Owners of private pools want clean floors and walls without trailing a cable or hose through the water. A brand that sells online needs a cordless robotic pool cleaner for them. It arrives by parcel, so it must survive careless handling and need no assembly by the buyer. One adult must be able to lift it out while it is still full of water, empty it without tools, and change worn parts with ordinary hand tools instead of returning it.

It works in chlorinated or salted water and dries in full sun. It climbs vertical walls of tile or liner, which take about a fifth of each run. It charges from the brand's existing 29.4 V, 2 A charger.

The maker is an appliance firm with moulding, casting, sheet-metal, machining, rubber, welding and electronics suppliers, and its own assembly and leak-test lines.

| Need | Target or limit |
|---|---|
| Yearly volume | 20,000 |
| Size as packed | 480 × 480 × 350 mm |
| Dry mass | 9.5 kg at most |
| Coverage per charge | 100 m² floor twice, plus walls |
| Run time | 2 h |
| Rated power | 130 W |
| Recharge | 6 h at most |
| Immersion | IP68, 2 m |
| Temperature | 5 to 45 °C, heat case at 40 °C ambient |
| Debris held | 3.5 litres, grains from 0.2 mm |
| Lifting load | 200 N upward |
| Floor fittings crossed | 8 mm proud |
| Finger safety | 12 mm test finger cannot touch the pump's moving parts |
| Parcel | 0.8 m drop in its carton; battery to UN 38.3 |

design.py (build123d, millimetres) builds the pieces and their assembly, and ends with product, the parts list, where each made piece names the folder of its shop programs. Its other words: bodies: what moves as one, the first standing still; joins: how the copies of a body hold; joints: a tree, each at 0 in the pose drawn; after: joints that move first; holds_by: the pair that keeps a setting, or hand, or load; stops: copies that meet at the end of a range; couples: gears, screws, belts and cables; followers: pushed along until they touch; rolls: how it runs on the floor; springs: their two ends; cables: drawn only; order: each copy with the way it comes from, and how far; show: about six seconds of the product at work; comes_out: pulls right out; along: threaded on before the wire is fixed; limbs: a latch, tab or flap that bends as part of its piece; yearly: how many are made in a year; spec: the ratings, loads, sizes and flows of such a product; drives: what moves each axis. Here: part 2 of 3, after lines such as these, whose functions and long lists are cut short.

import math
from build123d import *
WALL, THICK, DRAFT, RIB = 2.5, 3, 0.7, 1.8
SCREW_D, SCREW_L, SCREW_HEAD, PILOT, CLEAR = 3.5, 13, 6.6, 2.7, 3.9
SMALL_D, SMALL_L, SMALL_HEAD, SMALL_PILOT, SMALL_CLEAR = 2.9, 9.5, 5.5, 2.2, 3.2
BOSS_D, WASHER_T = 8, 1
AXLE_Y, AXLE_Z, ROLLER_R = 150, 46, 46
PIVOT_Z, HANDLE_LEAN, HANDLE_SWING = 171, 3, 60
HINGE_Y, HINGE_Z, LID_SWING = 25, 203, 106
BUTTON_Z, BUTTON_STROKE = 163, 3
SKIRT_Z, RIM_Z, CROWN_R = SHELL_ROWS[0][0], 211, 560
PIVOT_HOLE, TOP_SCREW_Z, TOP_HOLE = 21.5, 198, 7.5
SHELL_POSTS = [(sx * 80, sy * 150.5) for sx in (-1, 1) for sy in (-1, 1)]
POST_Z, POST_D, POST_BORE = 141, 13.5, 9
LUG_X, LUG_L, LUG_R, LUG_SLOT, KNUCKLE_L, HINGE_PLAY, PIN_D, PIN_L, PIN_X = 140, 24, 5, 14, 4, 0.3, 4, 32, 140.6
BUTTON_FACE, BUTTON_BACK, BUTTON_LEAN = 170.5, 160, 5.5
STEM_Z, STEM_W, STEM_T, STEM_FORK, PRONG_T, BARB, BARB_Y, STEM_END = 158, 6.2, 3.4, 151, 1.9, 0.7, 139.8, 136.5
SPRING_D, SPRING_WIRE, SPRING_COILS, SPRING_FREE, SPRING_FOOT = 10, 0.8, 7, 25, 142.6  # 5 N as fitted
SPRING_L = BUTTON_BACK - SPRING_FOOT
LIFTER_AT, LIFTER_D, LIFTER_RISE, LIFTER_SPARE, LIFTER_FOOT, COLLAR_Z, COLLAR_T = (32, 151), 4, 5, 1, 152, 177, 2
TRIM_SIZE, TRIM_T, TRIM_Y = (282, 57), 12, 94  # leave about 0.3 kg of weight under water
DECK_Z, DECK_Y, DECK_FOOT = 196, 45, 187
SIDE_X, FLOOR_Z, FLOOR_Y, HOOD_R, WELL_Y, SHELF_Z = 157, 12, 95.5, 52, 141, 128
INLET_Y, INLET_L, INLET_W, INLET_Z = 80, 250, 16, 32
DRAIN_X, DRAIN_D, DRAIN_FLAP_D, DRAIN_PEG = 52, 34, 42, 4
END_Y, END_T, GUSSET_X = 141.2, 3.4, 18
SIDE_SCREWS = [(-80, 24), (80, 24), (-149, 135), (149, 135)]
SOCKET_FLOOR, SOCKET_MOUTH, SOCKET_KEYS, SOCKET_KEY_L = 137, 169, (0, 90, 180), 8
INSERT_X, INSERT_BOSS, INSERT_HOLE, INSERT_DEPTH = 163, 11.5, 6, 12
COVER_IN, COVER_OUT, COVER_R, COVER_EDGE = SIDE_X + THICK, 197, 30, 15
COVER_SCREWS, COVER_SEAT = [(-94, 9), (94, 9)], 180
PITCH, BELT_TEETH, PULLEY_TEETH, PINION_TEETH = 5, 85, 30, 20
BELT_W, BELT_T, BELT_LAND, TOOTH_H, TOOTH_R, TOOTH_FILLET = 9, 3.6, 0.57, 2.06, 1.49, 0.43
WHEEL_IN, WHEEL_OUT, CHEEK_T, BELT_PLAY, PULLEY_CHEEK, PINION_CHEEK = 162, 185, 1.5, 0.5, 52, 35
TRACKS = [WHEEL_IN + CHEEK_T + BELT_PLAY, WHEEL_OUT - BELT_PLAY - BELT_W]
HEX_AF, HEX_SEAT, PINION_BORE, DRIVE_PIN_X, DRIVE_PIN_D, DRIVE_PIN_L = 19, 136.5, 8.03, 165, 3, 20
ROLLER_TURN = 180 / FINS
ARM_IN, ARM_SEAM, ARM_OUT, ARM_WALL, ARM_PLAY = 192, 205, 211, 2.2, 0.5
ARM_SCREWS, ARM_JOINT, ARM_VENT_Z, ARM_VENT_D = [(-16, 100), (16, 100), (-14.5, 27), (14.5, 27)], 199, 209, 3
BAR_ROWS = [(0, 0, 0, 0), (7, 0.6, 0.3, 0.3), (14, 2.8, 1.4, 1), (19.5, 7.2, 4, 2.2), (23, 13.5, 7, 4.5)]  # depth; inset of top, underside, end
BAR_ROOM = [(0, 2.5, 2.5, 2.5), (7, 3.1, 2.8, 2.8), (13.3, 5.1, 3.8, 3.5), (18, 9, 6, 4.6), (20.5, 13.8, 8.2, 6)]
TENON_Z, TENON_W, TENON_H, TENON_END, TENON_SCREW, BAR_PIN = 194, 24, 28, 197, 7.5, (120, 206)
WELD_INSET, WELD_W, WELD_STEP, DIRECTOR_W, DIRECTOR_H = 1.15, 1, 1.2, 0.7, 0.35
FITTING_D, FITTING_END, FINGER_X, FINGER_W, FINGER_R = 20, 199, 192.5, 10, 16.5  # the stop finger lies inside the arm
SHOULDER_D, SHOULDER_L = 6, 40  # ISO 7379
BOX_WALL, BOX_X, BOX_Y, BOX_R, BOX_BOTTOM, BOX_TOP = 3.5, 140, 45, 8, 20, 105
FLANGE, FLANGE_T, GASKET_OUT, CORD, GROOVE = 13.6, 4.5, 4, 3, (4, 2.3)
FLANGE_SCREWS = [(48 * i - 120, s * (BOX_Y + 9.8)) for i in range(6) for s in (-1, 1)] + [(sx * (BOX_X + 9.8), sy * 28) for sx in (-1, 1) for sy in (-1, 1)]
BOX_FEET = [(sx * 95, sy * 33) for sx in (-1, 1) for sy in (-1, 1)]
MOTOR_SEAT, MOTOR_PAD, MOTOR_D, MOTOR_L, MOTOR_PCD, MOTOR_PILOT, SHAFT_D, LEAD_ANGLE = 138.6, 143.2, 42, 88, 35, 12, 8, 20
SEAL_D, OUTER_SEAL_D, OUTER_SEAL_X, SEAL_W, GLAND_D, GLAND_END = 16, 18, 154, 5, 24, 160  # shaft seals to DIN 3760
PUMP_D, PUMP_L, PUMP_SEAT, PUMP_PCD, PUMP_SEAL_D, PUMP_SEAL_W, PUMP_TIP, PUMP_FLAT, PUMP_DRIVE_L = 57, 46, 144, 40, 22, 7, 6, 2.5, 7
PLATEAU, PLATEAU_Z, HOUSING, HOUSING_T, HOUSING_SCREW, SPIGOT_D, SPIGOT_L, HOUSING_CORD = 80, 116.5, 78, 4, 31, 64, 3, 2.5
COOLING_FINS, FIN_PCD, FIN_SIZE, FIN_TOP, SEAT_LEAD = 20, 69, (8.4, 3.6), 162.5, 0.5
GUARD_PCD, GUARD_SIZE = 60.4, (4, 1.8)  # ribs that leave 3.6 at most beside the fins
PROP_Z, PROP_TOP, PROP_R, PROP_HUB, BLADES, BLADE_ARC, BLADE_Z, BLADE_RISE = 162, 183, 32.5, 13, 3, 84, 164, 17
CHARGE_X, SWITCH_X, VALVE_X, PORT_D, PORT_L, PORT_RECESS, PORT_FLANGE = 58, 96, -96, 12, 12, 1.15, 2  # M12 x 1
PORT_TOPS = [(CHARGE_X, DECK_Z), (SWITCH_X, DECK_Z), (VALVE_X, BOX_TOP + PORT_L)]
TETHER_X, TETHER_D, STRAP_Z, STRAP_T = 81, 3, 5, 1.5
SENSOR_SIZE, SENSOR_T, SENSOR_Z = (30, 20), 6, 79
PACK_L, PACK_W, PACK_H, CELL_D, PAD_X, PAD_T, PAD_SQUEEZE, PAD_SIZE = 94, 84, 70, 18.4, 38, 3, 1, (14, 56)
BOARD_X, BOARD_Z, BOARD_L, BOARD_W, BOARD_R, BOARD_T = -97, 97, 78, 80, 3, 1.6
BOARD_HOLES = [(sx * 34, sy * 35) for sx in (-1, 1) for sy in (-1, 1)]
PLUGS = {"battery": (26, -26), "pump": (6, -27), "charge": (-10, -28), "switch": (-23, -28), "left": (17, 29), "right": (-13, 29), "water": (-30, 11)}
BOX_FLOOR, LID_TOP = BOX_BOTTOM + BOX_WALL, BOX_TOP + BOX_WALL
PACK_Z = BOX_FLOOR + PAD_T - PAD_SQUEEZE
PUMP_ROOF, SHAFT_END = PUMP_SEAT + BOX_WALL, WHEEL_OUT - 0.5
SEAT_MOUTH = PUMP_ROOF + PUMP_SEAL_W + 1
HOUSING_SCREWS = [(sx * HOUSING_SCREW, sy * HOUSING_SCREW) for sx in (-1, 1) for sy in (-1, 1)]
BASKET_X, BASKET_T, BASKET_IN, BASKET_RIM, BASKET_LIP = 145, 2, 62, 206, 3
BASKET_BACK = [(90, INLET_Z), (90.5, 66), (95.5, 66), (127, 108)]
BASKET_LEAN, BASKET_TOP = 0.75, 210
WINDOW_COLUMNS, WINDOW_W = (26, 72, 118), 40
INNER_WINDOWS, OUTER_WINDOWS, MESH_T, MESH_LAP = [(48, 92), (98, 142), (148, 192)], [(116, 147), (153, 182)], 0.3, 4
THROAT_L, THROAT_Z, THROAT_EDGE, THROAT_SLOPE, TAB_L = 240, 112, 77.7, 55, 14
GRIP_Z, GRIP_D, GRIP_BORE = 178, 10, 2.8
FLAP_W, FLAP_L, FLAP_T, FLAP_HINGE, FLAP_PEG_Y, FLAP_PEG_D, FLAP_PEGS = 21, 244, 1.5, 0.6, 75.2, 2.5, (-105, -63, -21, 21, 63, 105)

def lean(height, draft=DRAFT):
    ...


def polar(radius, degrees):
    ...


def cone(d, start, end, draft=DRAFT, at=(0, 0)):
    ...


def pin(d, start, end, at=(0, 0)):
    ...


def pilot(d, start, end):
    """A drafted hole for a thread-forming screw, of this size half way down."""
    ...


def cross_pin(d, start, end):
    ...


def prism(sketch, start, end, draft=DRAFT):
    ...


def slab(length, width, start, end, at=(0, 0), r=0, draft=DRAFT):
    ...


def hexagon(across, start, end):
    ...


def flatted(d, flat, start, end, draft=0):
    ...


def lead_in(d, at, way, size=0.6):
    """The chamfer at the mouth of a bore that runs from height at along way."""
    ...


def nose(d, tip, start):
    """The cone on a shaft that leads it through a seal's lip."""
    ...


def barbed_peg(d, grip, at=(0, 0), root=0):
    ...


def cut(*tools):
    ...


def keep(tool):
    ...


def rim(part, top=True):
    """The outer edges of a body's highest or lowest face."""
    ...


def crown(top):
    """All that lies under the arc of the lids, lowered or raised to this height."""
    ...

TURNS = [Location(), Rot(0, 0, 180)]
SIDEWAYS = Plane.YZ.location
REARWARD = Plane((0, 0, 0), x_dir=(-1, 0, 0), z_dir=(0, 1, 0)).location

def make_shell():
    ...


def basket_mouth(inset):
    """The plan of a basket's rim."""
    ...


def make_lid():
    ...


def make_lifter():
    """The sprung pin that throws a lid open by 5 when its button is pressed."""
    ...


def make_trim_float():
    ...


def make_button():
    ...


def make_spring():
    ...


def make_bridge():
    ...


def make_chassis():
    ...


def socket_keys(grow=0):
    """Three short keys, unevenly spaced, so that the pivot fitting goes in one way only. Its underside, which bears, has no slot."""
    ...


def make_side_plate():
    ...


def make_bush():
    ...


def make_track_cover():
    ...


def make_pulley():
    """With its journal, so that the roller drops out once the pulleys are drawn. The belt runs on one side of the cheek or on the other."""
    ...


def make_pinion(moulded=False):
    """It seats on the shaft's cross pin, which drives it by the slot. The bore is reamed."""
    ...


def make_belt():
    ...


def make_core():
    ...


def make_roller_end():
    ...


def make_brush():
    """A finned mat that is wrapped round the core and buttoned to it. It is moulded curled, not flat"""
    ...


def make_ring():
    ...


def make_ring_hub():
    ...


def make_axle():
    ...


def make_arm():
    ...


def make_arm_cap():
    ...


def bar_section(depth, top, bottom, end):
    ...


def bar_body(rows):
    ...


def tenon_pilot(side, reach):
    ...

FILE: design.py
def weld_band(inset, width, side):
    """A strip that runs inside the outline of the float's seam, on one side of the middle."""
    with BuildSketch() as outline:
        add(bar_section(*BAR_ROWS[0]))
        with Locations(*[(end * (TENON_END - 10), TENON_Z) for end in (-1, 1)]):
            Rectangle(20, TENON_H)
    with BuildSketch() as band:
        offset(outline.sketch, -inset, mode=Mode.ADD)
        offset(outline.sketch, -inset - width, mode=Mode.SUBTRACT)
        with Locations((side * TENON_END, TENON_Z)):
            Rectangle(2 * TENON_END, 200, mode=Mode.INTERSECT)
    return band.sketch


def make_float_half():
    floor, roof = BAR_ROOM[-1][0], TENON_W / 2 - WALL
    with BuildPart() as half:
        add(bar_body(BAR_ROWS))
        fillet(rim(half.part), 4)
        for side in (-1, 1):
            with BuildPart() as tenon:
                add(slab(20, TENON_H, 0, TENON_W / 2, (side * (TENON_END - 10), TENON_Z)))
                fillet(rim(tenon.part).filter_by(Axis.X), 3)
        cut(bar_body(BAR_ROOM))
        for side in (-1, 1):
            cut(slab(20, TENON_H - 2 * WALL, 0, roof, (side * (TENON_END - WALL - 10), TENON_Z)))
            add(slab(13, 7.4, roof + 1, TENON_SCREW - 3.5, (side * (TENON_END - 7.5), TENON_Z)))
            cut(tenon_pilot(side, TENON_END + 1))
        # Step joint: a tongue with an energy director on one side of the middle, its rebate on the other. The director melts in the weld
        cut(prism(weld_band(WELD_INSET - 0.1, WALL, -1), 0, WELD_STEP, 0))
        add(prism(weld_band(WELD_INSET, WELD_W, 1), 0, -WELD_STEP, 0))
        add(prism(weld_band(WELD_INSET + (WELD_W - DIRECTOR_W) / 2, DIRECTOR_W, 1), -WELD_STEP, -WELD_STEP - DIRECTOR_H, 35))
        add([cone(4.2, floor + 1, -3, at=BAR_PIN), cone(7.6, floor + 1, 0, at=(-BAR_PIN[0], BAR_PIN[1]))])
        cut(pin(4, 0, floor, (-BAR_PIN[0], BAR_PIN[1])))
    return half.part


def make_fitting():
    wall = FITTING_END - 3.5
    with BuildPart() as fitting:
        add([cone(FITTING_D + 0.2, FINGER_X, SOCKET_FLOOR), cone(FITTING_D + 0.2, FINGER_X, FITTING_END)])
        chamfer(rim(fitting.part, False), 0.5)
        add(slab(FINGER_W, FINGER_R, FINGER_X, FITTING_END, (0, FINGER_R / 2 + 1)) & cone(2 * FINGER_R, FINGER_X, FITTING_END))
        cut(cone(FITTING_D - 5, SOCKET_FLOOR, wall), pin(SHOULDER_D + 0.2, wall, FITTING_END), slab(4, 3.5, FITTING_END, FINGER_X + WALL, (0, FINGER_R - 4.5)))
        cut(*socket_keys(0.2))
    return fitting.part


# Sealed box

def box_ring(out, start, end, draft=DRAFT):
    """A block that stands so far outside the box's mouth."""
    return slab(2 * (BOX_X + out), 2 * (BOX_Y + out), start, end, r=BOX_R + out, draft=draft)


def corners_on(circle):
    return [polar(circle / 2, 45 + 90 * i) for i in range(4)]


DRIVE = Pos(0, 0, AXLE_Z) * SIDEWAYS


def motor_bores():
    bores = [pin(MOTOR_PILOT + 0.15, MOTOR_SEAT, MOTOR_PAD)] + [pin(4.3, MOTOR_SEAT, MOTOR_PAD, at) for at in corners_on(MOTOR_PCD)]
    return [bore.moved(DRIVE) for bore in bores]


def seal_seats():
    """Each seal is pressed to a shoulder of its own, and the room between them is packed with grease."""
    way_in = MOTOR_PAD + SEAL_W + 0.5
    return [pin(SEAL_D, MOTOR_PAD, way_in), Solid.make_cone(SEAL_D / 2, SEAL_D / 2 + 0.25, OUTER_SEAL_X - way_in, Plane((0, 0, way_in))),
            pin(OUTER_SEAL_D, OUTER_SEAL_X, GLAND_END), lead_in(OUTER_SEAL_D, GLAND_END, -1)]


def make_box():
    under_flange = BOX_TOP - FLANGE_T
    with BuildPart() as gland:
        add([cone(GLAND_D + 0.3, BOX_X + 1, GLAND_END)] + [cone(10, BOX_X + 1, MOTOR_PAD, at=at) for at in corners_on(MOTOR_PCD)])
        chamfer(rim(gland.part), 0.6)
    with BuildPart() as room:
        add(box_ring(0, BOX_TOP, BOX_FLOOR))
        fillet(rim(room.part, False), 1.5)
    with BuildPart() as box:
        add(box_ring(BOX_WALL, BOX_TOP, BOX_BOTTOM))
        fillet(rim(box.part, False), 5)
        add(box_ring(FLANGE, BOX_TOP, under_flange, 1))
        cut(room.part)
        cut(box_ring(GASKET_OUT + GROOVE[0] / 2, BOX_TOP, BOX_TOP - GROOVE[1], 0).cut(box_ring(GASKET_OUT - GROOVE[0] / 2, BOX_TOP, BOX_TOP - GROOVE[1], 0)))
        with Locations(*FLANGE_SCREWS):
            add(cone(7.2, under_flange, BOX_TOP - 13))
            cut(pilot(PILOT, BOX_TOP, BOX_TOP - 11))
        with Locations(*BOX_FEET):
            add([cone(9, BOX_BOTTOM, FLOOR_Z + THICK), cone(BOSS_D, BOX_FLOOR, BOX_FLOOR + 6)])
            cut(pilot(PILOT, FLOOR_Z + THICK, BOX_FLOOR + 3))
        for turn in TURNS:
            add(gland.part.moved(turn * DRIVE))
            seats = [slab(3, 7, BOX_FLOOR - 1, AXLE_Z + MOTOR_D / 2 - 4, (MOTOR_SEAT + 1.5, y), draft=0) for y, _ in corners_on(MOTOR_PCD)[:2]]
            add([seat.moved(turn) for seat in seats])
            add([slab(WALL, 20, BOX_FLOOR, 60, (PACK_L / 2 + 1.6, side * (BOX_Y - 9))).moved(turn) for side in (-1, 1)])
            add([slab(WALL, 4, BOX_FLOOR, 60, (side * CELL_D, PACK_W / 2 + 2.2)).moved(turn) for side in (-1, 1)])
            cut(*[tool.moved(turn * DRIVE) for tool in seal_seats()])
            cut(*[bore.moved(turn) for bore in motor_bores()])
    return box.part


def make_box_cover(port=PORT_D):
    ceiling = PLATEAU_Z - 4
    with BuildPart() as cover:
        add([box_ring(FLANGE, BOX_TOP, LID_TOP, 1), box_ring(-0.3, BOX_TOP, BOX_TOP - 3, 5), box_ring(1.5, LID_TOP, LID_TOP + 6)])
        cut(box_ring(-2.5, BOX_TOP - 3, BOX_TOP), box_ring(-0.8, LID_TOP + 6, LID_TOP))
        add([slab(2.2, 2 * BOX_Y, LID_TOP, LID_TOP + 6, (x, 0)) for x in (-112, -77, 77, 116)])
        add(slab(PLATEAU, PLATEAU, LID_TOP, PLATEAU_Z, r=9))
        add([cone(20.1 + 2 * lean(top - LID_TOP, 1.6), LID_TOP, top, 1.6, (x, 0)) for x, top in PORT_TOPS])
        cut(slab(PLATEAU - 2 * BOX_WALL, PLATEAU - 2 * BOX_WALL, BOX_TOP, ceiling, r=9 - BOX_WALL))
        cut(pin(SPIGOT_D + 0.3, ceiling, PLATEAU_Z), pin(SPIGOT_D + 7, PLATEAU_Z - 0.76 * HOUSING_CORD, PLATEAU_Z))
        with Locations(*HOUSING_SCREWS):
            add(cone(BOSS_D, ceiling, BOX_TOP - 0.5))
            cut(pilot(PILOT, PLATEAU_Z, BOX_TOP + 1.5))
        cut(*[cone(19.5, BOX_TOP, DECK_Z - PORT_L, 1.6, (x, 0)) for x in (CHARGE_X, SWITCH_X)])
        for x, top in PORT_TOPS:
            cut(pin(port, top - PORT_L, top, (x, 0)), pin(PORT_D + 4, top - PORT_RECESS, top, (x, 0)))
        add([slab(WALL, 18, BOX_TOP, PACK_Z + PACK_H + PAD_T - PAD_SQUEEZE, (sx * PAD_X, sy * 18)) for sx in (-1, 1) for sy in (-1, 1)])
        with Locations(*[(BOARD_X + x, y) for x, y in BOARD_HOLES]):
            add(cone(6.5, BOX_TOP, BOARD_Z))
            cut(pilot(SMALL_PILOT, BOARD_Z, BOX_TOP + 0.8))
        cut(*[pin(CLEAR, BOX_TOP, LID_TOP, at) for at in FLANGE_SCREWS])
    return cover.part


def make_pump_housing(stock=0):
    """The motor's face lies on the roof with heat paste, and the pump's flow cools it. The fins rise to the duct and, with a short rib between each two, keep fingers from the propeller.

    stock: what the casting has on the seal's seat and in the motor's pilot bore.
    """
    flange, bore = PLATEAU_Z + HOUSING_T, PUMP_D + 3
    with BuildPart() as room:
        add(cone(bore, PLATEAU_Z - SPIGOT_L, PUMP_SEAT, 1.7))
        fillet(rim(room.part), 1)
    with BuildPart() as housing:
        add(cone(bore + 6.5, flange, PUMP_ROOF, 1.7))
        add([slab(HOUSING, HOUSING, PLATEAU_Z, flange, r=8, draft=2.5), cone(SPIGOT_D, PLATEAU_Z, PLATEAU_Z - SPIGOT_L, 4), cone(PUMP_SEAL_D + 7, PUMP_ROOF, SEAT_MOUTH, 2)])
        fillet(housing.edges().filter_by_position(Axis.Z, PUMP_ROOF, PUMP_ROOF).sort_by(SortBy.LENGTH)[0], 0.8)
        with PolarLocations(FIN_PCD / 2, COOLING_FINS):
            add(slab(*FIN_SIZE, flange, FIN_TOP, r=1.5, draft=1.4))
        roots = housing.edges().filter_by(GeomType.LINE, reverse=True).filter_by(lambda edge: abs(edge.bounding_box().size.Z - PUMP_ROOF + flange) < 0.1)
        fillet(roots, 0.8)
        with PolarLocations(GUARD_PCD / 2, COOLING_FINS, 180 / COOLING_FINS):
            add(slab(*GUARD_SIZE, PUMP_ROOF, FIN_TOP, r=0.6, draft=1))
        cut(room.part, *[cone(4.8, PUMP_ROOF, PUMP_SEAT, 4, at) for at in corners_on(PUMP_PCD)], *[cone(CLEAR + 0.5, flange, PLATEAU_Z, 4, at) for at in HOUSING_SCREWS])
        if stock:
            cut(cone(PUMP_SEAL_D - stock, SEAT_MOUTH, PUMP_ROOF + stock, 3.5), cone(MOTOR_PILOT - stock, PUMP_ROOF + stock, PUMP_SEAT, 5))
        else:
            cut(pin(PUMP_SEAL_D, PUMP_ROOF, SEAT_MOUTH), cone(PUMP_SEAL_D + 2 * SEAT_LEAD, SEAT_MOUTH, SEAT_MOUTH - 1, 30), pin(MOTOR_PILOT + 0.1, PUMP_SEAT, PUMP_ROOF))
    return housing.part


def make_gasket():
    with BuildPart() as gasket:
        with BuildLine() as line:
            add(rim(box_ring(GASKET_OUT, -1, 0, 0)))
        path = line.wire()
        with BuildSketch(Plane(path @ 0, z_dir=path % 0)):
            Circle(CORD / 2)
        sweep(path=path)
    return gasket.part


def blade_stations():
    """Angle and height of the blade's middle surface, from its leading to its trailing edge."""
    return [(-BLADE_ARC * i / 6, BLADE_Z + BLADE_RISE * i / 6) for i in range(7)]


def radial(degrees, points):
    return Face(Wire.make_polygon([(*polar(r, degrees), z) for r, z in points]))


def under_blade(inner, outer, foot):
    """All that lies between a blade's middle surface and the height foot, with both ends leaning out by 4 degrees."""
    stations = blade_stations()
    with BuildPart() as ramp:
        loft([radial(a, [(inner, foot), (outer, foot), (outer, z), (inner, z)]) for a, z in stations])
        for (a, z), way in ((stations[0], 1), (stations[-1], -1)):
            wedge = Face(Wire.make_polygon([(inner, 0, z), (inner, 0, foot), (inner, way * lean(z - foot, 4), foot)]))
            add(Solid.extrude(wedge, (outer - inner, 0, 0)).rotate(Axis.Z, a))
    return ramp.part


def make_propeller():
    root, tip, inner, floor = 1.5, 0.8, PROP_HUB / 2 - 1, PROP_TOP - WALL
    reach = [PROP_R - short for short in (5, 1, 0, 0, 0, 0.5, 3)]
    ramp = under_blade(inner, PROP_HUB, PROP_Z - 1)
    with BuildPart() as blade:
        loft([radial(a, [(inner, z - root), (r, z - tip), (r, z + tip), (inner, z + root)]) for (a, z), r in zip(blade_stations(), reach)])
        add(cone(PROP_HUB + 1.4, PROP_TOP, PROP_Z) & ramp)  # under a blade the hub is drafted the other way
    with BuildPart() as propeller:
        add(cone(PROP_HUB + 0.4, PROP_Z, PROP_TOP))
        with PolarLocations(0, BLADES):
            add(blade.part)
        # It is centred at both ends of the hub, seats on the shaft's tip and is driven by the flat.
        cut(pin(SHAFT_D + 0.06, PROP_Z, PROP_Z + THICK), lead_in(SHAFT_D + 0.06, PROP_Z, 1, 0.4), cone(SHAFT_D + 0.06, PROP_Z + THICK, floor - PUMP_DRIVE_L, 2))
        cut(flatted(PUMP_TIP + 0.12, PUMP_FLAT + 0.06, floor - PUMP_DRIVE_L, floor, 0.5), cone(3.5, floor, PROP_TOP, 2))
    return propeller.part


def make_socket_cap():
    tether = (TETHER_X - CHARGE_X, 0)
    with BuildPart() as cap:
        add(pin(18, 0, 6.5))
        fillet(rim(cap.part), 1)
        with PolarLocations(9, 12):
            add(pin(2, 0, STRAP_Z))
        add(slab(20, 12, STRAP_Z, STRAP_Z - STRAP_T, (-10, 0), 5, 0))  # pull tab
        add([slab(tether[0], 4, STRAP_Z, STRAP_Z - STRAP_T, (tether[0] / 2, 0), draft=0), pin(TETHER_D + 2, STRAP_Z, -PORT_FLANGE, tether)])  # strap, pegged to the bridge
        add([body.moved(Pos(0, 0, -PORT_FLANGE)) for body in barbed_peg(TETHER_D, WALL, tether)])
        cut(pin(12.6, 0, 4.5), lead_in(12.6, 0, 1))
    return cap.part


def make_pad():
    with BuildPart() as pad:
        add(slab(*PAD_SIZE, 0, PAD_T, r=2, draft=0))
    return pad.part


def make_board():
    with BuildPart() as board:
        with BuildSketch():
            RectangleRounded(BOARD_L, BOARD_W, BOARD_R)
            with Locations(*BOARD_HOLES):
                Circle(SMALL_CLEAR / 2, mode=Mode.SUBTRACT)
        extrude(amount=BOARD_T)
    return board.part


# Filters and flaps

def basket_body(inset):
    (y0, z0), (y1, z1), (y2, _), (y3, z3) = BASKET_BACK
    rise, bottom = BASKET_TOP - z0, z0 + inset
    with BuildPart() as body:
        with BuildSketch(Plane.YZ):
            Polygon((BASKET_IN + inset, bottom), (y0 - inset, bottom), (y1 - inset, z1 + inset), (y2 - inset / 2, z1 + inset), (y3 - inset, z3 + inset * 0.4),
                    (y3 - inset + lean(BASKET_TOP - z3, BASKET_LEAN), BASKET_TOP), (BASKET_IN + inset - lean(rise, BASKET_LEAN), BASKET_TOP), align=None)
        extrude(amount=BASKET_X + 10, both=True)
        keep(slab(2 * (BASKET_X - inset + lean(rise, BASKET_LEAN)), 400, BASKET_TOP, bottom, draft=BASKET_LEAN))
    return body.part


def throat(inset, roof=0):
    """The duct that carries the inlet up past the dirt. Its mouth is steep, so that nothing settles on the flap."""
    with BuildPart() as duct:
        add(slab(THROAT_L + 2 * (BASKET_T - inset), INLET_W + 2 * (BASKET_T - inset), INLET_Z, THROAT_Z - roof, (0, INLET_Y), draft=BASKET_LEAN))
        split(bisect_by=Plane((0, THROAT_EDGE, THROAT_Z), z_dir=(0, *polar(1, 90 - THROAT_SLOPE))), keep=Keep.BOTTOM)
    return duct.part


def basket_wall(z, outward):
    """The y of the inner (-1) or the outer (1) wall's outside at this height."""
    y, foot = BASKET_BACK[-1] if outward > 0 else (BASKET_IN, INLET_Z)
    return y + outward * lean(z - foot, BASKET_LEAN)


def basket_windows(rows, start, end):
    """With the hole for a screw of the grip."""
    windows = [slab(WINDOW_W, high - low, start, end, (side * x, (low + high) / 2), 3, 0) for x in WINDOW_COLUMNS for side in (-1, 1) for low, high in rows]
    return [tool.moved(REARWARD) for tool in (*windows, pin(CLEAR, start, end, (0, GRIP_Z)))]


def make_basket():
    back = BASKET_BACK[-1][0]
    with BuildPart() as lip:
        add(prism(basket_mouth(-BASKET_LIP), PIVOT_Z, BASKET_TOP, 0))
        cut(crown(BASKET_RIM - BASKET_T))
    with BuildPart() as tab:  # its point finds the inlet
        add(slab(WALL, INLET_W - 0.4, INLET_Z, INLET_Z - TAB_L, (0, INLET_Y), draft=2))
        for side in (-1, 1):
            split(bisect_by=Plane((0, INLET_Y + side, INLET_Z - TAB_L), z_dir=(0, *polar(1, -90 + side * 55))), keep=Keep.BOTTOM)
    with BuildPart() as basket:
        add([basket_body(0), lip.part])
        keep(crown(BASKET_RIM))
        cut(basket_body(BASKET_T))
        add(throat(0))
        cut(throat(BASKET_T, BASKET_T), *[pin(FLAP_PEG_D, THROAT_Z - BASKET_T, THROAT_Z, (x, FLAP_PEG_Y)) for x in FLAP_PEGS])
        cut(*basket_windows(INNER_WINDOWS, BASKET_IN + 3, BASKET_IN - 3), *basket_windows(OUTER_WINDOWS, back - 3, back + 3))
        add([tab.part.moved(Pos(side * (INLET_L / 2 - 2), 0)) for side in (-1, 1)])
    return basket.part


def grip_ends():
    low = GRIP_Z - GRIP_D / 2
    return [basket_wall(low, outward) - outward * BASKET_T for outward in (-1, 1)]


def make_grip():
    with BuildPart() as grip:  # across the basket's mouth, with room for the fingers at both sides
        add(pin(GRIP_D, *grip_ends()))
        cut(pin(GRIP_BORE, *grip_ends()))
    return grip.part


def mesh_size(rows):
    return 2 * WINDOW_COLUMNS[-1] + WINDOW_W + 2 * MESH_LAP, rows[-1][1] - rows[0][0] + 2 * MESH_LAP


def mesh_hole(rows):
    return 0, GRIP_Z - (rows[0][0] + rows[-1][1]) / 2


def make_mesh(rows):
    with BuildPart() as mesh:  # a weave of 180 microns, drawn as a sheet
        add(slab(*mesh_size(rows), 0, MESH_T, r=2, draft=0))
        cut(pin(CLEAR, 0, MESH_T, mesh_hole(rows)))
    return mesh.part


def make_inner_mesh():
    return make_mesh(INNER_WINDOWS)


def make_outer_mesh():
    return make_mesh(OUTER_WINDOWS)


def on_slope(along, out):
    """The y and z of a point so far down the throat's mouth and so far off it, from the flap's hinge."""
    return tuple(Vector(polar(along, -THROAT_SLOPE)) + Vector(polar(out, 90 - THROAT_SLOPE)))[:2]


def make_inlet_flap():
    pegs = FLAP_PEG_Y - THROAT_EDGE
    with BuildPart() as flap:
        with BuildSketch(Plane.YZ):  # with a thin hinge, so that about 100 Pa opens it
            Polygon((pegs - 3.5, 0), (0, 0), on_slope(FLAP_W, 0), on_slope(FLAP_W, FLAP_T), on_slope(3.5, FLAP_T), on_slope(2.5, FLAP_HINGE),
                    (lean(FLAP_HINGE, THROAT_SLOPE / 2), FLAP_HINGE), (-0.5, FLAP_HINGE), (-0.8, FLAP_T), (pegs - 3.5, FLAP_T), align=None)
        extrude(amount=FLAP_L / 2, both=True)
        for x in FLAP_PEGS:
            add(barbed_peg(FLAP_PEG_D, BASKET_T, (x, pegs)))
    return flap.part


def make_drain_flap():
    with BuildPart() as flap:
        add([pin(DRAIN_FLAP_D, 0, FLAP_T), *barbed_peg(DRAIN_PEG, THICK)])
    return flap.part


# Bought parts

def make_screw(d, length, head, height, point):
    with BuildPart() as screw:
        add(pin(head, 0, height))
        fillet(rim(screw.part), height * 0.45)
        add([pin(d, 0, point - length), cone(d, point - length, -length, 26.5 if point > 1 else 43)])
        cut(*[slab(*size, height, height * 0.4, draft=0) for size in ((head * 0.55, d * 0.22), (d * 0.22, head * 0.55))])
    return screw.part


def make_washer(bore, outside, thickness):
    with BuildPart() as washer:
        add(pin(outside, 0, thickness))
        cut(pin(bore, 0, thickness))
    return washer.part


def make_shoulder_screw():
    with BuildPart() as screw:
        add([pin(10, 0, 4.5), pin(SHOULDER_D, 0, -SHOULDER_L), pin(5, -SHOULDER_L, -SHOULDER_L - 9.5)])
        chamfer(rim(screw.part) + rim(screw.part, False), 0.5)
        cut(hexagon(3, 4.5, 2))
    return screw.part


def make_insert():
    with BuildPart() as insert:
        add(pin(6, 0, -8))
        cut(pin(5, 0, -8))
    return insert.part


def make_dowel(d, length):
    with BuildPart() as dowel:
        add(pin(d, 0, length))
        chamfer(dowel.edges().filter_by(GeomType.CIRCLE), d / 10)
    return dowel.part


def make_o_ring(bore, cord):
    with BuildPart() as ring:
        Torus((bore + cord) / 2, cord / 2)
    return ring.part


def make_seal(outside, width):
    r, lip = outside / 2, SHAFT_D / 2 - 0.15
    with BuildPart() as seal:
        with BuildSketch(Plane.XZ):
            Polygon((lip, 0.4), (lip + 0.6, 0), (r, 0), (r, width), (r - 1.2, width), (r - 1.2, 1.4), (lip + 1.5, 1.4), (lip + 1.5, width - 0.6),
                    (lip + 0.6, width - 0.6), (lip, width - 1.6), (lip + 0.5, 1.6), align=None)
        revolve(axis=Axis.Z)
    return seal.part


def motor_face(circle):
    """The pilot, the shaft's way and four holes M4 of a motor whose face is at z = 0."""
    add(pin(MOTOR_PILOT, 0, 2.5))
    cut(pin(SHAFT_D + 0.05, 2.5, -24), *[pin(4, 0, -9, at) for at in corners_on(circle)])


def make_gearmotor():
    with BuildPart() as motor:
        add([pin(MOTOR_D, 0, -38), pin(MOTOR_D - 1.5, -38, 12 - MOTOR_L), pin(MOTOR_D - 6, 12 - MOTOR_L, -MOTOR_L)])
        chamfer(rim(motor.part) + rim(motor.part, False), 0.8)
        motor_face(MOTOR_PCD)
    return motor.part


def make_gearmotor_shaft():
    """The cross hole's edges are rounded, and it passes the seals under a fitting sleeve."""
    tip, hole = SHAFT_END - MOTOR_SEAT, DRIVE_PIN_X - MOTOR_SEAT
    start = tip - 0.75 / lean(1, LEAD_ANGLE)
    with BuildPart() as shaft:
        add([pin(SHAFT_D, -24, start), nose(SHAFT_D, SHAFT_D - 1.5, start)])
        cut(pin(5, tip, tip - 13), cross_pin(DRIVE_PIN_D, (-SHAFT_D, 0, hole), (SHAFT_D, 0, hole)))
    return shaft.part


def make_pump_motor():
    with BuildPart() as motor:
        add([pin(PUMP_D, 0, -9), pin(PUMP_D - 1.5, -9, 10 - PUMP_L), pin(PUMP_D, 10 - PUMP_L, -PUMP_L)])
        chamfer(rim(motor.part) + rim(motor.part, False), 1)
        motor_face(PUMP_PCD)
    return motor.part


def make_pump_shaft():
    start, tip = PROP_Z + THICK - PUMP_SEAT, PROP_TOP - WALL - PUMP_SEAT
    with BuildPart() as shaft:
        add([pin(SHAFT_D, -24, start), nose(SHAFT_D, PUMP_TIP, start), flatted(PUMP_TIP, PUMP_FLAT, start, tip)])
        chamfer(rim(shaft.part), 0.4)
        cut(pin(3, tip, tip - 10))
    return shaft.part


def make_battery():
    """21 cells upright in five nested rows, with the protection board, in shrink wrap."""
    row = (PACK_W - CELL_D - 2) / 4
    cells = [((i - (count - 1) / 2) * CELL_D, (j - 2) * row) for j, count in enumerate((5, 4, 3, 4, 5)) for i in range(count)]
    with BuildPart() as pack:
        with BuildSketch():
            RectangleRounded(PACK_L, PACK_W - CELL_D, 4)
            with Locations(*cells):
                Circle(CELL_D / 2 + 0.95)
        extrude(amount=PACK_H)
    return pack.part


def make_charge_socket():
    with BuildPart() as socket:
        add([pin(PORT_D, 0, -PORT_L), pin(10, -PORT_L, -18), hexagon(17, 0, PORT_FLANGE), pin(13, PORT_FLANGE, PORT_FLANGE + 4.5)])
        cut(pin(5.7, PORT_FLANGE + 4.5, -4))
        add(pin(2, -4, 4))
    return socket.part


def make_switch():
    with BuildPart() as switch:
        add([pin(PORT_D, 0, -PORT_L), pin(10, -PORT_L, -18), hexagon(17, 0, PORT_FLANGE), pin(10, PORT_FLANGE, PORT_FLANGE + 2)])
        fillet(rim(switch.part), 1)
    return switch.part


def make_relief_valve():
    with BuildPart() as valve:
        add([pin(PORT_D, 0, 2 - PORT_L), hexagon(17, 0, 4), pin(15, 4, 9)])
        fillet(rim(valve.part), 1)
        cut(pin(7, 2 - PORT_L, 2))
    return valve.part


def make_water_sensor():
    with BuildPart() as sensor:
        add(slab(*SENSOR_SIZE, 0, SENSOR_T, r=3, draft=0))
    return sensor.part


def make_sachet():
    with BuildPart() as sachet:
        add(slab(44, 30, 0, 6, r=3, draft=0))
        fillet(rim(sachet.part), 2)
    return sachet.part


# Where the pieces stand. Copy 1 of a pair is on the right or at the rear, copy 2 on the left or in front.
FLIP = Rot(180, 0, 0)
PLATES = [turn * SIDEWAYS for turn in TURNS]
DRIVES = [turn * DRIVE for turn in TURNS]
HALVES = [drive * Pos(end * AXLE_Y, 0) * Rot(0, 0, ROLLER_TURN) for drive in DRIVES for end in (1, -1)]  # right rear, right front, left front, left rear
RINGED = HALVES[::2]
BELTS = [drive * Pos(0, 0, track) * turn for drive in DRIVES for track, turn in zip(TRACKS, TURNS)]
HANDLE = Pos(0, 0, PIVOT_Z) * Rot(HANDLE_LEAN, 0, 0)
ARMS = [HANDLE * plate for plate in PLATES]
BUTTONS = [turn * REARWARD * Pos(0, BUTTON_Z) for turn in TURNS]
STEMS = [turn * REARWARD * Pos(0, STEM_Z) for turn in TURNS]
UNDER_LID = Pos(0, 0, RIM_Z - CROWN_R) * Rot(-math.degrees(math.asin(TRIM_Y / CROWN_R)), 0, 0) * Pos(0, 0, CROWN_R - TRIM_T)
BOARD = Pos(BOARD_X, 0, BOARD_Z) * FLIP
PORTS = [Pos(x, 0, top) for x, top in PORT_TOPS]
LIFTERS = [turn * Pos(*LIFTER_AT) for turn in TURNS]


def on_wall(z, outward):
    """On the outside of a basket's wall, with y up along it and z outward."""
    return Plane((0, basket_wall(z, outward), z), x_dir=(-outward, 0, 0), z_dir=(0, outward, -lean(1, BASKET_LEAN))).location


def on_windows(rows, outward):
    return on_wall((rows[0][0] + rows[-1][1]) / 2, outward)


if __name__ == "__main__":
    lid, button, spring, lifter = make_lid(), make_button(), make_spring(), make_lifter()
    side_plate, bush, track_cover = make_side_plate(), make_bush(), make_track_cover()

    pulley, pinion, belt = make_pulley(), make_pinion(), make_belt()
    core, roller_end, brush, ring, ring_hub, axle = make_core(), make_roller_end(), make_brush(), make_ring(), make_ring_hub(), make_axle()
    arm, arm_cap, float_half, fitting = make_arm(), make_arm_cap(), make_float_half(), make_fitting()
    basket, inner_mesh, outer_mesh, inlet_flap, drain_flap = make_basket(), make_inner_mesh(), make_outer_mesh(), make_inlet_flap(), make_drain_flap()
    gearmotor, gearmotor_shaft, pad, grip, trim_float = make_gearmotor(), make_gearmotor_shaft(), make_pad(), make_grip(), make_trim_float()
    inner_seal, outer_seal, o_ring = make_seal(SEAL_D, SEAL_W), make_seal(OUTER_SEAL_D, SEAL_W), make_o_ring(PORT_D, 1.5)
    screw, small_screw = make_screw(SCREW_D, SCREW_L, SCREW_HEAD, 2.9, 2.8), make_screw(SMALL_D, SMALL_L, SMALL_HEAD, 2.4, 2.3)
    m5, m4, m3, shoulder_screw = make_screw(5, 12, 9.5, 3.7, 0.6), make_screw(4, 12, 8, 3.1, 0.5), make_screw(3, 8, 5.6, 2.4, 0.4), make_shoulder_screw()
    washer, sealing_washer, insert = make_washer(5.3, PINION_CHEEK, CHEEK_T), make_washer(4.3, 9, WASHER_T), make_insert()
    hinge_pin, drive_pin = make_dowel(PIN_D, PIN_L), make_dowel(DRIVE_PIN_D, DRIVE_PIN_L)
    assembly = Compound(children=[
        Location() * make_chassis(),  # Chassis-1
        Location() * make_shell(),  # Shell-1
        Location() * make_bridge(),  # Bridge-1
        *[plate * side_plate for plate in PLATES],  # Side plate
        *[drive * track_cover for drive in DRIVES],  # Track cover
        *[drive * Pos(end * AXLE_Y, 0) * bush for drive in DRIVES for end in (1, -1)],  # Bush
        *[turn * Pos(DRAIN_X, 0, FLOOR_Z) * FLIP * drain_flap for turn in TURNS],  # Drain flap
        *[turn * lid for turn in TURNS],  # Lid
        *[turn * UNDER_LID * trim_float for turn in TURNS],  # Trim float
        *[turn * Pos(side * PIN_X - PIN_L / 2, HINGE_Y, HINGE_Z) * SIDEWAYS * hinge_pin for turn in TURNS for side in (1, -1)],  # Hinge pin
        *[place * button for place in BUTTONS],  # Button
        *[stem * Pos(0, 0, SPRING_FOOT) * spring for stem in STEMS],  # Button spring
        *[place * lifter for place in LIFTERS],  # Lid lifter
        *[place * Pos(0, 0, COLLAR_Z - SPRING_L) * spring for place in LIFTERS],  # Lifter spring
        *[half * core for half in HALVES],  # Roller core
        *[half * roller_end for half in HALVES],  # Roller end
        *[half * brush for half in HALVES],  # Brush
        *[half * ring_hub for half in RINGED],  # Ring hub
        *[half * ring for half in RINGED],  # Traction ring
        *[half * axle for half in RINGED],  # Axle
        *[half * pulley for half in HALVES],  # Pulley
        *[half * Pos(0, 0, HEX_SEAT + WALL) * screw for half in HALVES],  # Pulley screw
        *[drive * Pos(-DRIVE_PIN_L / 2, 0, DRIVE_PIN_X) * SIDEWAYS * drive_pin for drive in DRIVES],  # Drive pin
        *[drive * pinion for drive in DRIVES],  # Pinion
        *[drive * Pos(0, 0, WHEEL_OUT) * washer for drive in DRIVES],  # Pinion washer
        *[drive * Pos(0, 0, WHEEL_OUT + CHEEK_T) * m5 for drive in DRIVES],  # Pinion screw
        *[place * belt for place in BELTS],  # Toothed belt
        *[place * arm for place in ARMS],  # Handle arm
        *[place * arm_cap for place in ARMS],  # Arm cap
        *[HANDLE * turn * REARWARD * float_half for turn in TURNS],  # Float half
        *[place * Pos(side * TENON_SCREW, TENON_Z, TENON_END + ARM_WALL) * screw for place in ARMS for side in (1, -1)],  # Float screw
        *[place * Pos(*at, ARM_JOINT - ARM_WALL) * FLIP * small_screw for place in ARMS for at in ARM_SCREWS],  # Arm screw
        *[plate * Pos(0, PIVOT_Z) * fitting for plate in PLATES],  # Pivot fitting
        *[plate * Pos(0, PIVOT_Z, INSERT_X) * insert for plate in PLATES],  # Pivot insert
        *[plate * Pos(0, PIVOT_Z, INSERT_X + SHOULDER_L) * shoulder_screw for plate in PLATES],  # Shoulder screw
        Location() * make_box(),  # Motor box-1
        Location() * make_box_cover(),  # Box cover-1
        Pos(0, 0, BOX_TOP - GROOVE[1] / 2) * make_gasket(),  # Box gasket-1
        *[drive * Pos(0, 0, MOTOR_SEAT) * gearmotor for drive in DRIVES],  # Gearmotor
        *[drive * Pos(0, 0, MOTOR_SEAT) * gearmotor_shaft for drive in DRIVES],  # Gearmotor shaft
        *[drive * Pos(0, 0, MOTOR_PAD) * inner_seal for drive in DRIVES],  # Inner seal
        *[drive * Pos(0, 0, OUTER_SEAL_X) * outer_seal for drive in DRIVES],  # Outer seal
        *[drive * Pos(*at, MOTOR_PAD) * sealing_washer for drive in DRIVES for at in corners_on(MOTOR_PCD)],  # Sealing washer
        *[drive * Pos(*at, MOTOR_PAD + WASHER_T) * m4 for drive in DRIVES for at in corners_on(MOTOR_PCD)],  # Motor screw
        *[Pos(*at, PUMP_ROOF) * sealing_washer for at in corners_on(PUMP_PCD)],  # Sealing washer
        *[Pos(*at, PUMP_ROOF + WASHER_T) * m4 for at in corners_on(PUMP_PCD)],  # Motor screw
        Location() * make_pump_housing(),  # Pump housing-1
        Pos(0, 0, PLATEAU_Z - 0.38 * HOUSING_CORD) * make_o_ring(SPIGOT_D, HOUSING_CORD),  # Housing ring-1
        *[Pos(*at, PLATEAU_Z + HOUSING_T) * screw for at in HOUSING_SCREWS],  # Housing screw
        Pos(0, 0, PUMP_SEAT) * make_pump_motor(),  # Pump motor-1
        Pos(0, 0, PUMP_SEAT) * make_pump_shaft(),  # Pump rotor-1
        Pos(0, 0, PUMP_ROOF) * make_seal(PUMP_SEAL_D, PUMP_SEAL_W),  # Pump seal-1
        Location() * make_propeller(),  # Propeller-1
        Pos(0, 0, PROP_TOP) * make_washer(3.2, 9, 0.8),  # Propeller washer-1
        Pos(0, 0, PROP_TOP + 0.8) * m3,  # Propeller screw-1
        Pos(0, 0, PACK_Z) * make_battery(),  # Battery-1
        *[Pos(side * PAD_X, 0, z) * pad for z in (BOX_FLOOR, PACK_Z + PACK_H) for side in (1, -1)],  # Battery pad
        Pos(100, -BOX_Y + lean(BOX_TOP - 82), 82) * Rot(DRAFT - 90, 0, 0) * make_sachet(),  # Desiccant-1
        Pos(lean(BOX_TOP - SENSOR_Z) - BOX_X, 0, SENSOR_Z) * Rot(0, -DRAFT, 0) * SIDEWAYS * make_water_sensor(),  # Water sensor-1
        BOARD * make_board(),  # Controller board-1
        *[BOARD * Pos(*at, BOARD_T) * small_screw for at in BOARD_HOLES],  # Board screw
        *[port * Pos(0, 0, -PORT_RECESS / 2) * o_ring for port in PORTS],  # Port ring
        PORTS[0] * make_charge_socket(),  # Charge socket-1
        PORTS[0] * Pos(0, 0, PORT_FLANGE) * make_socket_cap(),  # Socket cap-1
        PORTS[1] * make_switch(),  # Power switch-1
        PORTS[2] * make_relief_valve(),  # Relief valve-1
        *[turn * basket for turn in TURNS],  # Filter basket
        *[turn * on_windows(INNER_WINDOWS, -1) * inner_mesh for turn in TURNS],  # Inner filter mesh
        *[turn * on_windows(OUTER_WINDOWS, 1) * outer_mesh for turn in TURNS],  # Outer filter mesh
        *[turn * Pos(0, THROAT_EDGE, THROAT_Z) * inlet_flap for turn in TURNS],  # Inlet flap
        *[turn * REARWARD * Pos(0, GRIP_Z) * grip for turn in TURNS],  # Basket grip
        *[turn * REARWARD * Pos(0, GRIP_Z, basket_wall(GRIP_Z, way) + way * MESH_T) * Rot(90 - 90 * way, 0, 0) * screw for turn in TURNS for way in (-1, 1)],  # Grip screw
        *[Pos(*at, LID_TOP) * screw for at in FLANGE_SCREWS],  # Flange screw
        *[Pos(*at, FLOOR_Z) * FLIP * screw for at in BOX_FEET],  # Box screw
        *[plate * Pos(*at, COVER_IN) * screw for plate in PLATES for at in SIDE_SCREWS],  # Side screw
        *[plate * Pos(0, TOP_SCREW_Z, COVER_IN) * screw for plate in PLATES],  # Bridge screw
        *[drive * Pos(*at, COVER_SEAT + WALL) * screw for drive in DRIVES for at in COVER_SCREWS],  # Cover screw
        *[Pos(*at, POST_Z + WALL) * screw for at in SHELL_POSTS],  # Shell screw
    ])


def made(folder, material, finish, **more):
    return {"folder": folder, "material": material, "finish": finish, **more}


def stainless(size, **more):
    return {"bought": size, "material": "stainless steel 316", "finish": "stainless steel", **more}


def thread(male, d, pitch, start, end, at=(0, 0)):
    return {"male": male, "d": d, "pitch": pitch, "from": [*at, start], "to": [*at, end]}


def copies(piece, *numbers):
    return [f"{piece}-{n}" for n in numbers]


def run(piece, first, count):
    return copies(piece, *range(first, first + count))


def each(n, *pieces):
    return [f"{piece}-{n}" for piece in pieces]


def put(names, way=None, travel=30, **more):
    return {"put": [names] if isinstance(names, str) else names, **({"from": list(way), "travel": travel} if way else {}), **more}


def scaled(way, factor):
    return [factor * v for v in way]


BLUE, GREY, DARK, PALE, IVORY = "#22a7f2 plastic", "#5f6163 plastic", "#38393b plastic", "#c9c9c9 plastic", "#efe6b8 plastic"
UP, DOWN = (0, 0, 1), (0, 0, -1)
SIDES = [(1, "right", 1), (2, "left", -1)]
ENDS = [(1, "rear", 1), (2, "front", -1)]
ROLLERS = [(1, "right rear roller", 1, 1), (2, "right front roller", 1, -1), (3, "left front roller", -1, -1), (4, "left rear roller", -1, 1)]
GEARMOTOR = "DC gear motor 42 mm, 24 V 15 W, 72:1, 52 rpm, 2 N m, with Hall encoder and suppression capacitors"
PUMP_MOTOR = "brushless motor 57 mm, 24 V 90 W, 2800 rpm, 0.22 N m, with driver and Hall sensors"
LEAN_UP = (0, *polar(1, 90 + HANDLE_LEAN))
LEAN_BACK = (0, *polar(1, HANDLE_LEAN))


def plug(name):
    """Where a lead enters its plug, under the controller."""
    return ["frame", [BOARD_X + PLUGS[name][0], PLUGS[name][1], BOARD_Z - BOARD_T - 9], list(UP)]


def lead(d, colour, name, *way):
    return {"d": d, "finish": f"{colour} rubber", "through": [["frame", list(at), list(heading)] for at, heading in way] + [plug(name)]}


def roller_steps(ringed, other, n, side):
    steps = [{"group": f"half {k}", "steps": [put(f"Roller core-{k}"), put(f"Roller end-{k}", (way, 0, 0)), put(f"Brush-{k}", in_place="wound")]} for k, way in ((ringed, side), (other, -side))]
    return steps + [{"group": f"roller {n}", "steps": [
        put(f"Ring hub-{n}"), put(f"Traction ring-{n}", (-side, 0, 0)), put(f"Axle-{n}", (-side, 0, 0), 150),
        put(f"@half {ringed}", (side, 0, 0), 140), put(f"@half {other}", (-side, 0, 0), 140)]}]


def drive_steps(n, side):
    out, pair = (side, 0, 0), (2 * n - 1, 2 * n)
    return [put(f"Drive pin-{n}", (0, 1, 0), 20), put(f"Pinion-{n}", out), put(f"Toothed belt-{pair[0]}", out),
            put(copies("Pulley", *pair), out, 55), put(copies("Pulley screw", *pair), out, 65),
            put(f"Toothed belt-{pair[1]}", out), put(f"Pinion washer-{n}", out), put(f"Pinion screw-{n}", out),
            put(f"Track cover-{n}", out, 45), put(copies("Cover screw", *pair), out, 35)]


def motor_steps(n, side):
    out = (side, 0, 0)
    return [put(each(n, "Gearmotor", "Gearmotor shaft"), path=[[-48 * side, 0, 0], [0, 0, 100]]),
            put(run("Sealing washer", 4 * n - 3, 4), out), put(run("Motor screw", 4 * n - 3, 4), out),
            put(f"Inner seal-{n}", out, 45), put(f"Outer seal-{n}", out, 40)]


product = {
    "name": "Cordless robotic pool cleaner",
    "yearly": 20000,
    "pieces": {
        "Chassis": made("chassis", "ASA", DARK),
        "Shell": made("shell", "ASA", BLUE),
        "Bridge": made("bridge", "ASA", "#505254 plastic"),
        "Side plate": made("side_plate", "ASA", DARK),
        "Track cover": made("track_cover", "ASA", GREY),
        "Bush": made("bush", "HDPE", DARK),
        "Drain flap": made("drain_flap", "rubber EPDM", "black rubber"),
        "Lid": made("lid", "ASA", GREY),
        "Trim float": made("trim_float", "foam", "white foam"),
        "Button": made("button", "ASA", GREY),
        **{f"{use} spring": made("button_spring", "stainless steel 304", "stainless steel") for use in ("Button", "Lifter")},
        "Lid lifter": made("lid_lifter", "acetal (POM)", DARK),
        "Roller core": made("roller_core", "PP", DARK),
        "Roller end": made("roller_end", "acetal (POM)", PALE),
        "Brush": made("brush", "rubber EPDM", "black rubber"),
        "Ring hub": made("ring_hub", "PP", DARK),
        "Traction ring": made("traction_ring", "foam", "#8b8b8d rubber"),
        "Axle": made("axle", "stainless steel 316", "stainless steel"),
        "Pulley": made("pulley", "acetal (POM)", IVORY),
        "Pinion": made("pinion", "acetal (POM)", IVORY),
        "Handle arm": made("handle_arm", "ASA", GREY),
        "Arm cap": made("arm_cap", "ASA", GREY),
        "Float half": made("float_half", "ASA", GREY),
        "Pivot fitting": made("pivot_fitting", "acetal (POM)", DARK),
        "Motor box": made("motor_box", "PC-ABS V0", "black plastic"),
        "Box cover": made("box_cover", "PC-ABS V0", "black plastic", threads=[thread(False, PORT_D, 1, top - PORT_RECESS, top - PORT_L, (x, 0)) for x, top in PORT_TOPS]),
        "Pump housing": made("pump_housing", "aluminium A380", "black paint"),
        "Box gasket": made("box_gasket", "rubber EPDM", "black rubber"),
        "Propeller": made("propeller", "PP-GF30", DARK),
        "Battery pad": made("battery_pad", "foam", "black foam"),
        "Controller board": made("controller_board", "FR4", "green"),
        "Socket cap": made("socket_cap", "silicone", "#d8d8d8 rubber"),
        "Filter basket": made("filter_basket", "PP", "#e6e6e2 plastic"),
        "Basket grip": made("basket_grip", "PP", "#e6e6e2 plastic"),
        "Inner filter mesh": made("inner_filter_mesh", "PP", "white plastic"),
        "Outer filter mesh": made("outer_filter_mesh", "PP", "white plastic"),
        "Inlet flap": made("inlet_flap", "silicone", "#404040 rubber"),
        "Toothed belt": {"bought": f"toothed belt HTD {BELT_TEETH * PITCH}-{PITCH}M-{BELT_W}, {PITCH} mm pitch, polyurethane with aramid cords", "material": "TPU", "finish": "#c89a55 rubber", "grams": 12},
        # Both motors come to order with a pilot of 12 and a long, tapped shaft. The two belts of a side pull against each other, which spares the gearhead's bearings.
        "Gearmotor": {"bought": GEARMOTOR, "material": "steel", "finish": "zinc steel", "grams": 470, "threads": [thread(False, 4, 0.7, 0, -9, at) for at in corners_on(MOTOR_PCD)]},
        "Gearmotor shaft": stainless(GEARMOTOR, grams=26, threads=[thread(False, 5, 0.8, SHAFT_END - MOTOR_SEAT, SHAFT_END - 13 - MOTOR_SEAT)]),
        "Pump motor": {"bought": PUMP_MOTOR, "material": "steel", "finish": "black paint", "grams": 540, "threads": [thread(False, 4, 0.7, 0, -9, at) for at in corners_on(PUMP_PCD)]},
        "Pump rotor": stainless(PUMP_MOTOR, grams=21, threads=[thread(False, 3, 0.5, PROP_TOP - WALL - PUMP_SEAT, PROP_TOP - WALL - 10 - PUMP_SEAT)]),
        **{f"{place} seal": {"bought": f"shaft seal {SHAFT_D}x{d}x{SEAL_W} FKM", "material": "rubber FKM", "finish": "black rubber", "grams": 2} for place, d in (("Inner", SEAL_D), ("Outer", OUTER_SEAL_D))},
        "Pump seal": {"bought": "twin-lip shaft seal 8x22x7 FKM", "material": "rubber FKM", "finish": "black rubber", "grams": 4},
        "Sealing washer": stainless("sealing washer M4 with bonded EPDM, 4.3x9x1", grams=0.3),
        "Port ring": {"bought": "ORING 12x1.5", "material": "rubber EPDM", "finish": "black rubber"},
        "Housing ring": {"bought": f"ORING {SPIGOT_D}x{HOUSING_CORD}", "material": "rubber EPDM", "finish": "black rubber"},
        "Relief valve": stainless("pressure relief valve for battery cases, IP68, M12x1, opens at 0.3 bar", grams=14, threads=[thread(True, PORT_D, 1, 0, 2 - PORT_L)]),
        "Water sensor": {"bought": "capacitive water sensor 3.3 V 5 mA, senses through a plastic wall", "material": "ABS", "finish": "white plastic", "grams": 6},
        "Battery": {"bought": "lithium-ion battery pack 25.9 V 7.8 Ah, 7S3P of 18650, 15 A, with protection board and thermistor", "material": "PVC", "finish": "#2f62c8 plastic", "grams": 1080},
        "Desiccant": {"bought": "silica gel sachet 5 g", "material": "card", "finish": "#d9b98a plastic", "grams": 6},
        "Charge socket": stainless("DC charging socket IP68, M12x1, 30 V 3 A", grams=12, threads=[thread(True, PORT_D, 1, 0, -PORT_L)]),
        "Power switch": stainless("latching push button switch IP68, M12x1, 36 V 2 A, with LED ring", grams=10, threads=[thread(True, PORT_D, 1, 0, -PORT_L)]),
        "Hinge pin": stainless(f"ISO2338 {PIN_D}x{PIN_L}"),
        "Drive pin": stainless(f"ISO2338 {DRIVE_PIN_D}x{DRIVE_PIN_L}"),
        "Pivot insert": {"bought": "INSERT M5x8"},
        # Shoulder, propeller, motor and pinion screws have a nylon locking patch.
        "Shoulder screw": stainless("shoulder screw ISO 7379 6x40 M5", grams=12, threads=[thread(True, 5, 0.8, -SHOULDER_L, -SHOULDER_L - 9.5)]),
        "Propeller washer": stainless("washer DIN 9021 M3", grams=0.4),
        "Propeller screw": stainless("ISO7045 M3x8"),
        "Motor screw": stainless("ISO7045 M4x12"),
        "Pinion screw": stainless("ISO7045 M5x12"),
        "Pinion washer": stainless(f"mudguard washer 5.3x{PINION_CHEEK}x{CHEEK_T}", grams=11),
        **{f"{use} screw": stainless(f"TAPPING {SMALL_D}x{SMALL_L}") for use in ("Arm", "Board")},
        **{f"{use} screw": stainless(f"TAPPING {SCREW_D}x{SCREW_L}") for use in ("Grip", "Housing", "Pulley", "Float", "Flange", "Box", "Side", "Bridge", "Cover", "Shell")},
    },
    "bodies": {
        "frame": ["Chassis-1"],
        **{f"{name} drive": each(n, "Gearmotor shaft", "Drive pin", "Pinion", "Pinion washer", "Pinion screw") for n, name, _ in SIDES},
        **{name: each(n, "Roller core", "Roller end", "Brush", "Pulley", "Pulley screw") + (each((n + 1) // 2, "Ring hub", "Traction ring", "Axle") if n % 2 else []) for n, name, _, _ in ROLLERS},
        "pump": each(1, "Pump rotor", "Propeller", "Propeller washer", "Propeller screw"),
        "handle": run("Handle arm", 1, 2) + run("Arm cap", 1, 2) + run("Float half", 1, 2) + run("Float screw", 1, 4) + run("Arm screw", 1, 8),
        **{f"{name} lid": each(n, "Lid", "Trim float") for n, name, _ in ENDS},
        **{f"{name} button": each(n, "Button") for n, name, _ in ENDS},
        **{f"{name} lifter": each(n, "Lid lifter") for n, name, _ in ENDS},
        **{f"{name} basket": each(n, "Filter basket", "Inner filter mesh", "Outer filter mesh", "Inlet flap", "Basket grip") + run("Grip screw", 2 * n - 1, 2) for n, name, _ in ENDS},
    },
    # The float's halves are welded by ultrasound and tested for leaks, the meshes are welded by heat; the glue is an adhesive backing.
    "joins": [
        ["Float half-1", "Float half-2", "weld"], ["Socket cap-1", "Charge socket-1", "press"], ["Socket cap-1", "Bridge-1", "snap"], ["Pump seal-1", "Pump housing-1", "press"],
        ["Desiccant-1", "Motor box-1", "glue"], ["Water sensor-1", "Motor box-1", "glue"],
        *[[f"Battery pad-{n}", "Motor box-1" if n < 3 else "Battery-1", "glue"] for n in range(1, 5)],
        *[join for n in range(1, 5) for join in (
            [f"Bush-{n}", f"Side plate-{(n + 1) // 2}", "press"], [f"Roller end-{n}", f"Roller core-{n}", "press"], [f"Brush-{n}", f"Roller core-{n}", "snap"])],
        *[join for n in (1, 2) for join in (
            [f"Ring hub-{n}", f"Roller core-{2 * n - 1}", "press"], [f"Axle-{n}", f"Ring hub-{n}", "press"], [f"Traction ring-{n}", f"Ring hub-{n}", "press"],
            [f"Inner seal-{n}", "Motor box-1", "press"], [f"Outer seal-{n}", "Motor box-1", "press"], [f"Drive pin-{n}", f"Gearmotor shaft-{n}", "press"], [f"Trim float-{n}", f"Lid-{n}", "glue"],
            [f"Pivot insert-{n}", f"Side plate-{n}", "press"], [f"Drain flap-{n}", "Chassis-1", "snap"], [f"Inlet flap-{n}", f"Filter basket-{n}", "snap"],
            [f"Inner filter mesh-{n}", f"Filter basket-{n}", "weld"], [f"Outer filter mesh-{n}", f"Filter basket-{n}", "weld"])],
    ],
    "joints": [
        *[{"name": f"{name} drive", "type": "hinge", "on": "frame", "moves": f"{name} drive", "at": [side * GLAND_END, 0, AXLE_Z], "axis": [1, 0, 0]} for _, name, side in SIDES],
        *[{"name": name, "type": "hinge", "on": "frame", "moves": name, "at": [side * SIDE_X, end * AXLE_Y, AXLE_Z], "axis": [1, 0, 0]} for _, name, side, end in ROLLERS],
        {"name": "pump", "type": "hinge", "on": "frame", "moves": "pump", "at": [0, 0, PUMP_SEAT], "axis": [0, 0, 1]},
        # In water the float holds the handle up, as drawn; on land it falls to a stop.
        {"name": "handle", "type": "hinge", "on": "frame", "moves": "handle", "at": [0, 0, PIVOT_Z], "axis": [1, 0, 0],
         "range": [-HANDLE_SWING - HANDLE_LEAN, HANDLE_SWING - HANDLE_LEAN], "holds_by": "load"},
        *[joint for _, name, end in ENDS for joint in (
            {"name": f"{name} lifter", "type": "slide", "on": "frame", "moves": f"{name} lifter", "at": [*scaled(LIFTER_AT, end), COLLAR_Z], "axis": [0, 0, 1], "range": [-LIFTER_SPARE, LIFTER_RISE]},
            {"name": f"{name} button", "type": "slide", "on": "frame", "moves": f"{name} button", "at": [0, end * END_Y, STEM_Z], "axis": [0, -end, 0], "range": [0, BUTTON_STROKE]},
            {"name": f"{name} lid", "type": "hinge", "on": "frame", "moves": f"{name} lid", "at": [0, end * HINGE_Y, HINGE_Z], "axis": [end, 0, 0], "range": [0, LID_SWING],
             "after": {f"{name} button": BUTTON_STROKE, "handle": end * HANDLE_SWING - HANDLE_LEAN}, "holds_by": "hand"},
            {"name": f"{name} basket", "type": "slide", "on": "frame", "moves": f"{name} basket", "at": [0, end * INLET_Y, INLET_Z], "axis": [0, 0, 1], "range": [0, 200], "comes_out": True,
             "after": {f"{name} button": BUTTON_STROKE, "handle": end * HANDLE_SWING - HANDLE_LEAN, f"{name} lid": LID_SWING}, "holds_by": "hand"})],
    ],
    "stops": [
        *[{"joint": "handle", "at": way * HANDLE_SWING - HANDLE_LEAN, "between": ["Handle arm-1", "Pivot fitting-1"]} for way in (-1, 1)],
        *[stop for n, name, _ in ENDS for stop in (
            {"joint": f"{name} lifter", "at": -LIFTER_SPARE, "between": [f"Lid lifter-{n}", "Chassis-1"]},
            {"joint": f"{name} lifter", "at": LIFTER_RISE, "between": [f"Lid lifter-{n}", "Shell-1"]},
            {"joint": f"{name} button", "at": 0, "between": [f"{name} button prong 1", "Chassis-1"]},
            {"joint": f"{name} button", "at": BUTTON_STROKE, "between": [f"Button-{n}", "Chassis-1"]},
            {"joint": f"{name} lid", "at": 0, "between": [f"Lid-{n}", "Shell-1"]},
            {"joint": f"{name} lid", "at": LID_SWING, "between": [f"Lid-{n}", "Bridge-1"]},
            {"joint": f"{name} basket", "at": 0, "between": [f"Filter basket-{n}", "Chassis-1"]})],
    ],
    # 20 teeth drive 30, so 52 rpm at the pinion gives 10 m a minute.
    "couples": [{"follows": name, "drive": f"{name.split()[0]} drive", "between": [f"Pulley-{n}", f"Pinion-{(n + 1) // 2}"], "belt": f"Toothed belt-{n}"} for n, name, _, _ in ROLLERS],
    "followers": [{"joint": f"{name} lifter", "between": each(n, "Lid lifter", "Lid"), "toward": 1} for n, name, _ in ENDS],
    "springs": [spring for n, name, end in ENDS for spring in (
        {"copy": f"Button spring-{n}", "from": ["frame", [0, end * SPRING_FOOT, STEM_Z]], "to": [f"{name} button", [0, end * BUTTON_BACK, STEM_Z]]},
        {"copy": f"Lifter spring-{n}", "from": ["frame", [*scaled(LIFTER_AT, end), COLLAR_Z - SPRING_L]], "to": [f"{name} lifter", [*scaled(LIFTER_AT, end), COLLAR_Z]]})],
    "limbs": [{"name": f"{name} inlet flap", "of": f"Inlet flap-{n}", "box": [[-FLAP_L, 0.8, -FLAP_W], [FLAP_L, FLAP_W, FLAP_T]],
               "at": [0, end * (THROAT_EDGE + 0.8), THROAT_Z - 0.6], "axis": [end, 0, 0], "range": [0, 60]} for n, name, end in ENDS] + [
        {"name": f"{name} button prong {k}", "of": f"Button-{n}", "box": [[min(0, way * STEM_W), STEM_Z - BUTTON_Z - STEM_T, STEM_END - 1], [max(0, way * STEM_W), STEM_Z - BUTTON_Z + STEM_T, STEM_FORK - 1]],
         "at": [-end * way * (STEM_W - PRONG_T) / 2, end * (STEM_FORK - 1), STEM_Z], "axis": [0, 0, way], "range": [0, 4]} for n, name, end in ENDS for k, way in ((1, 1), (2, -1))],
    "rolls": {"along": [0, -1, 0], "wheels": [[name, f"Brush-{n}"] for n, name, _, _ in ROLLERS], "driven_by": "left front roller"},
    "drives": [
        *[{"joint": f"{name} drive", "by": each(n, "Gearmotor", "Gearmotor shaft"), "rated": 2, "peak": 4, "speed": 312} for n, name, _ in SIDES],
        {"joint": "pump", "by": ["Pump motor-1", "Pump rotor-1"], "rated": 0.22, "peak": 0.5, "speed": 16800},
    ],
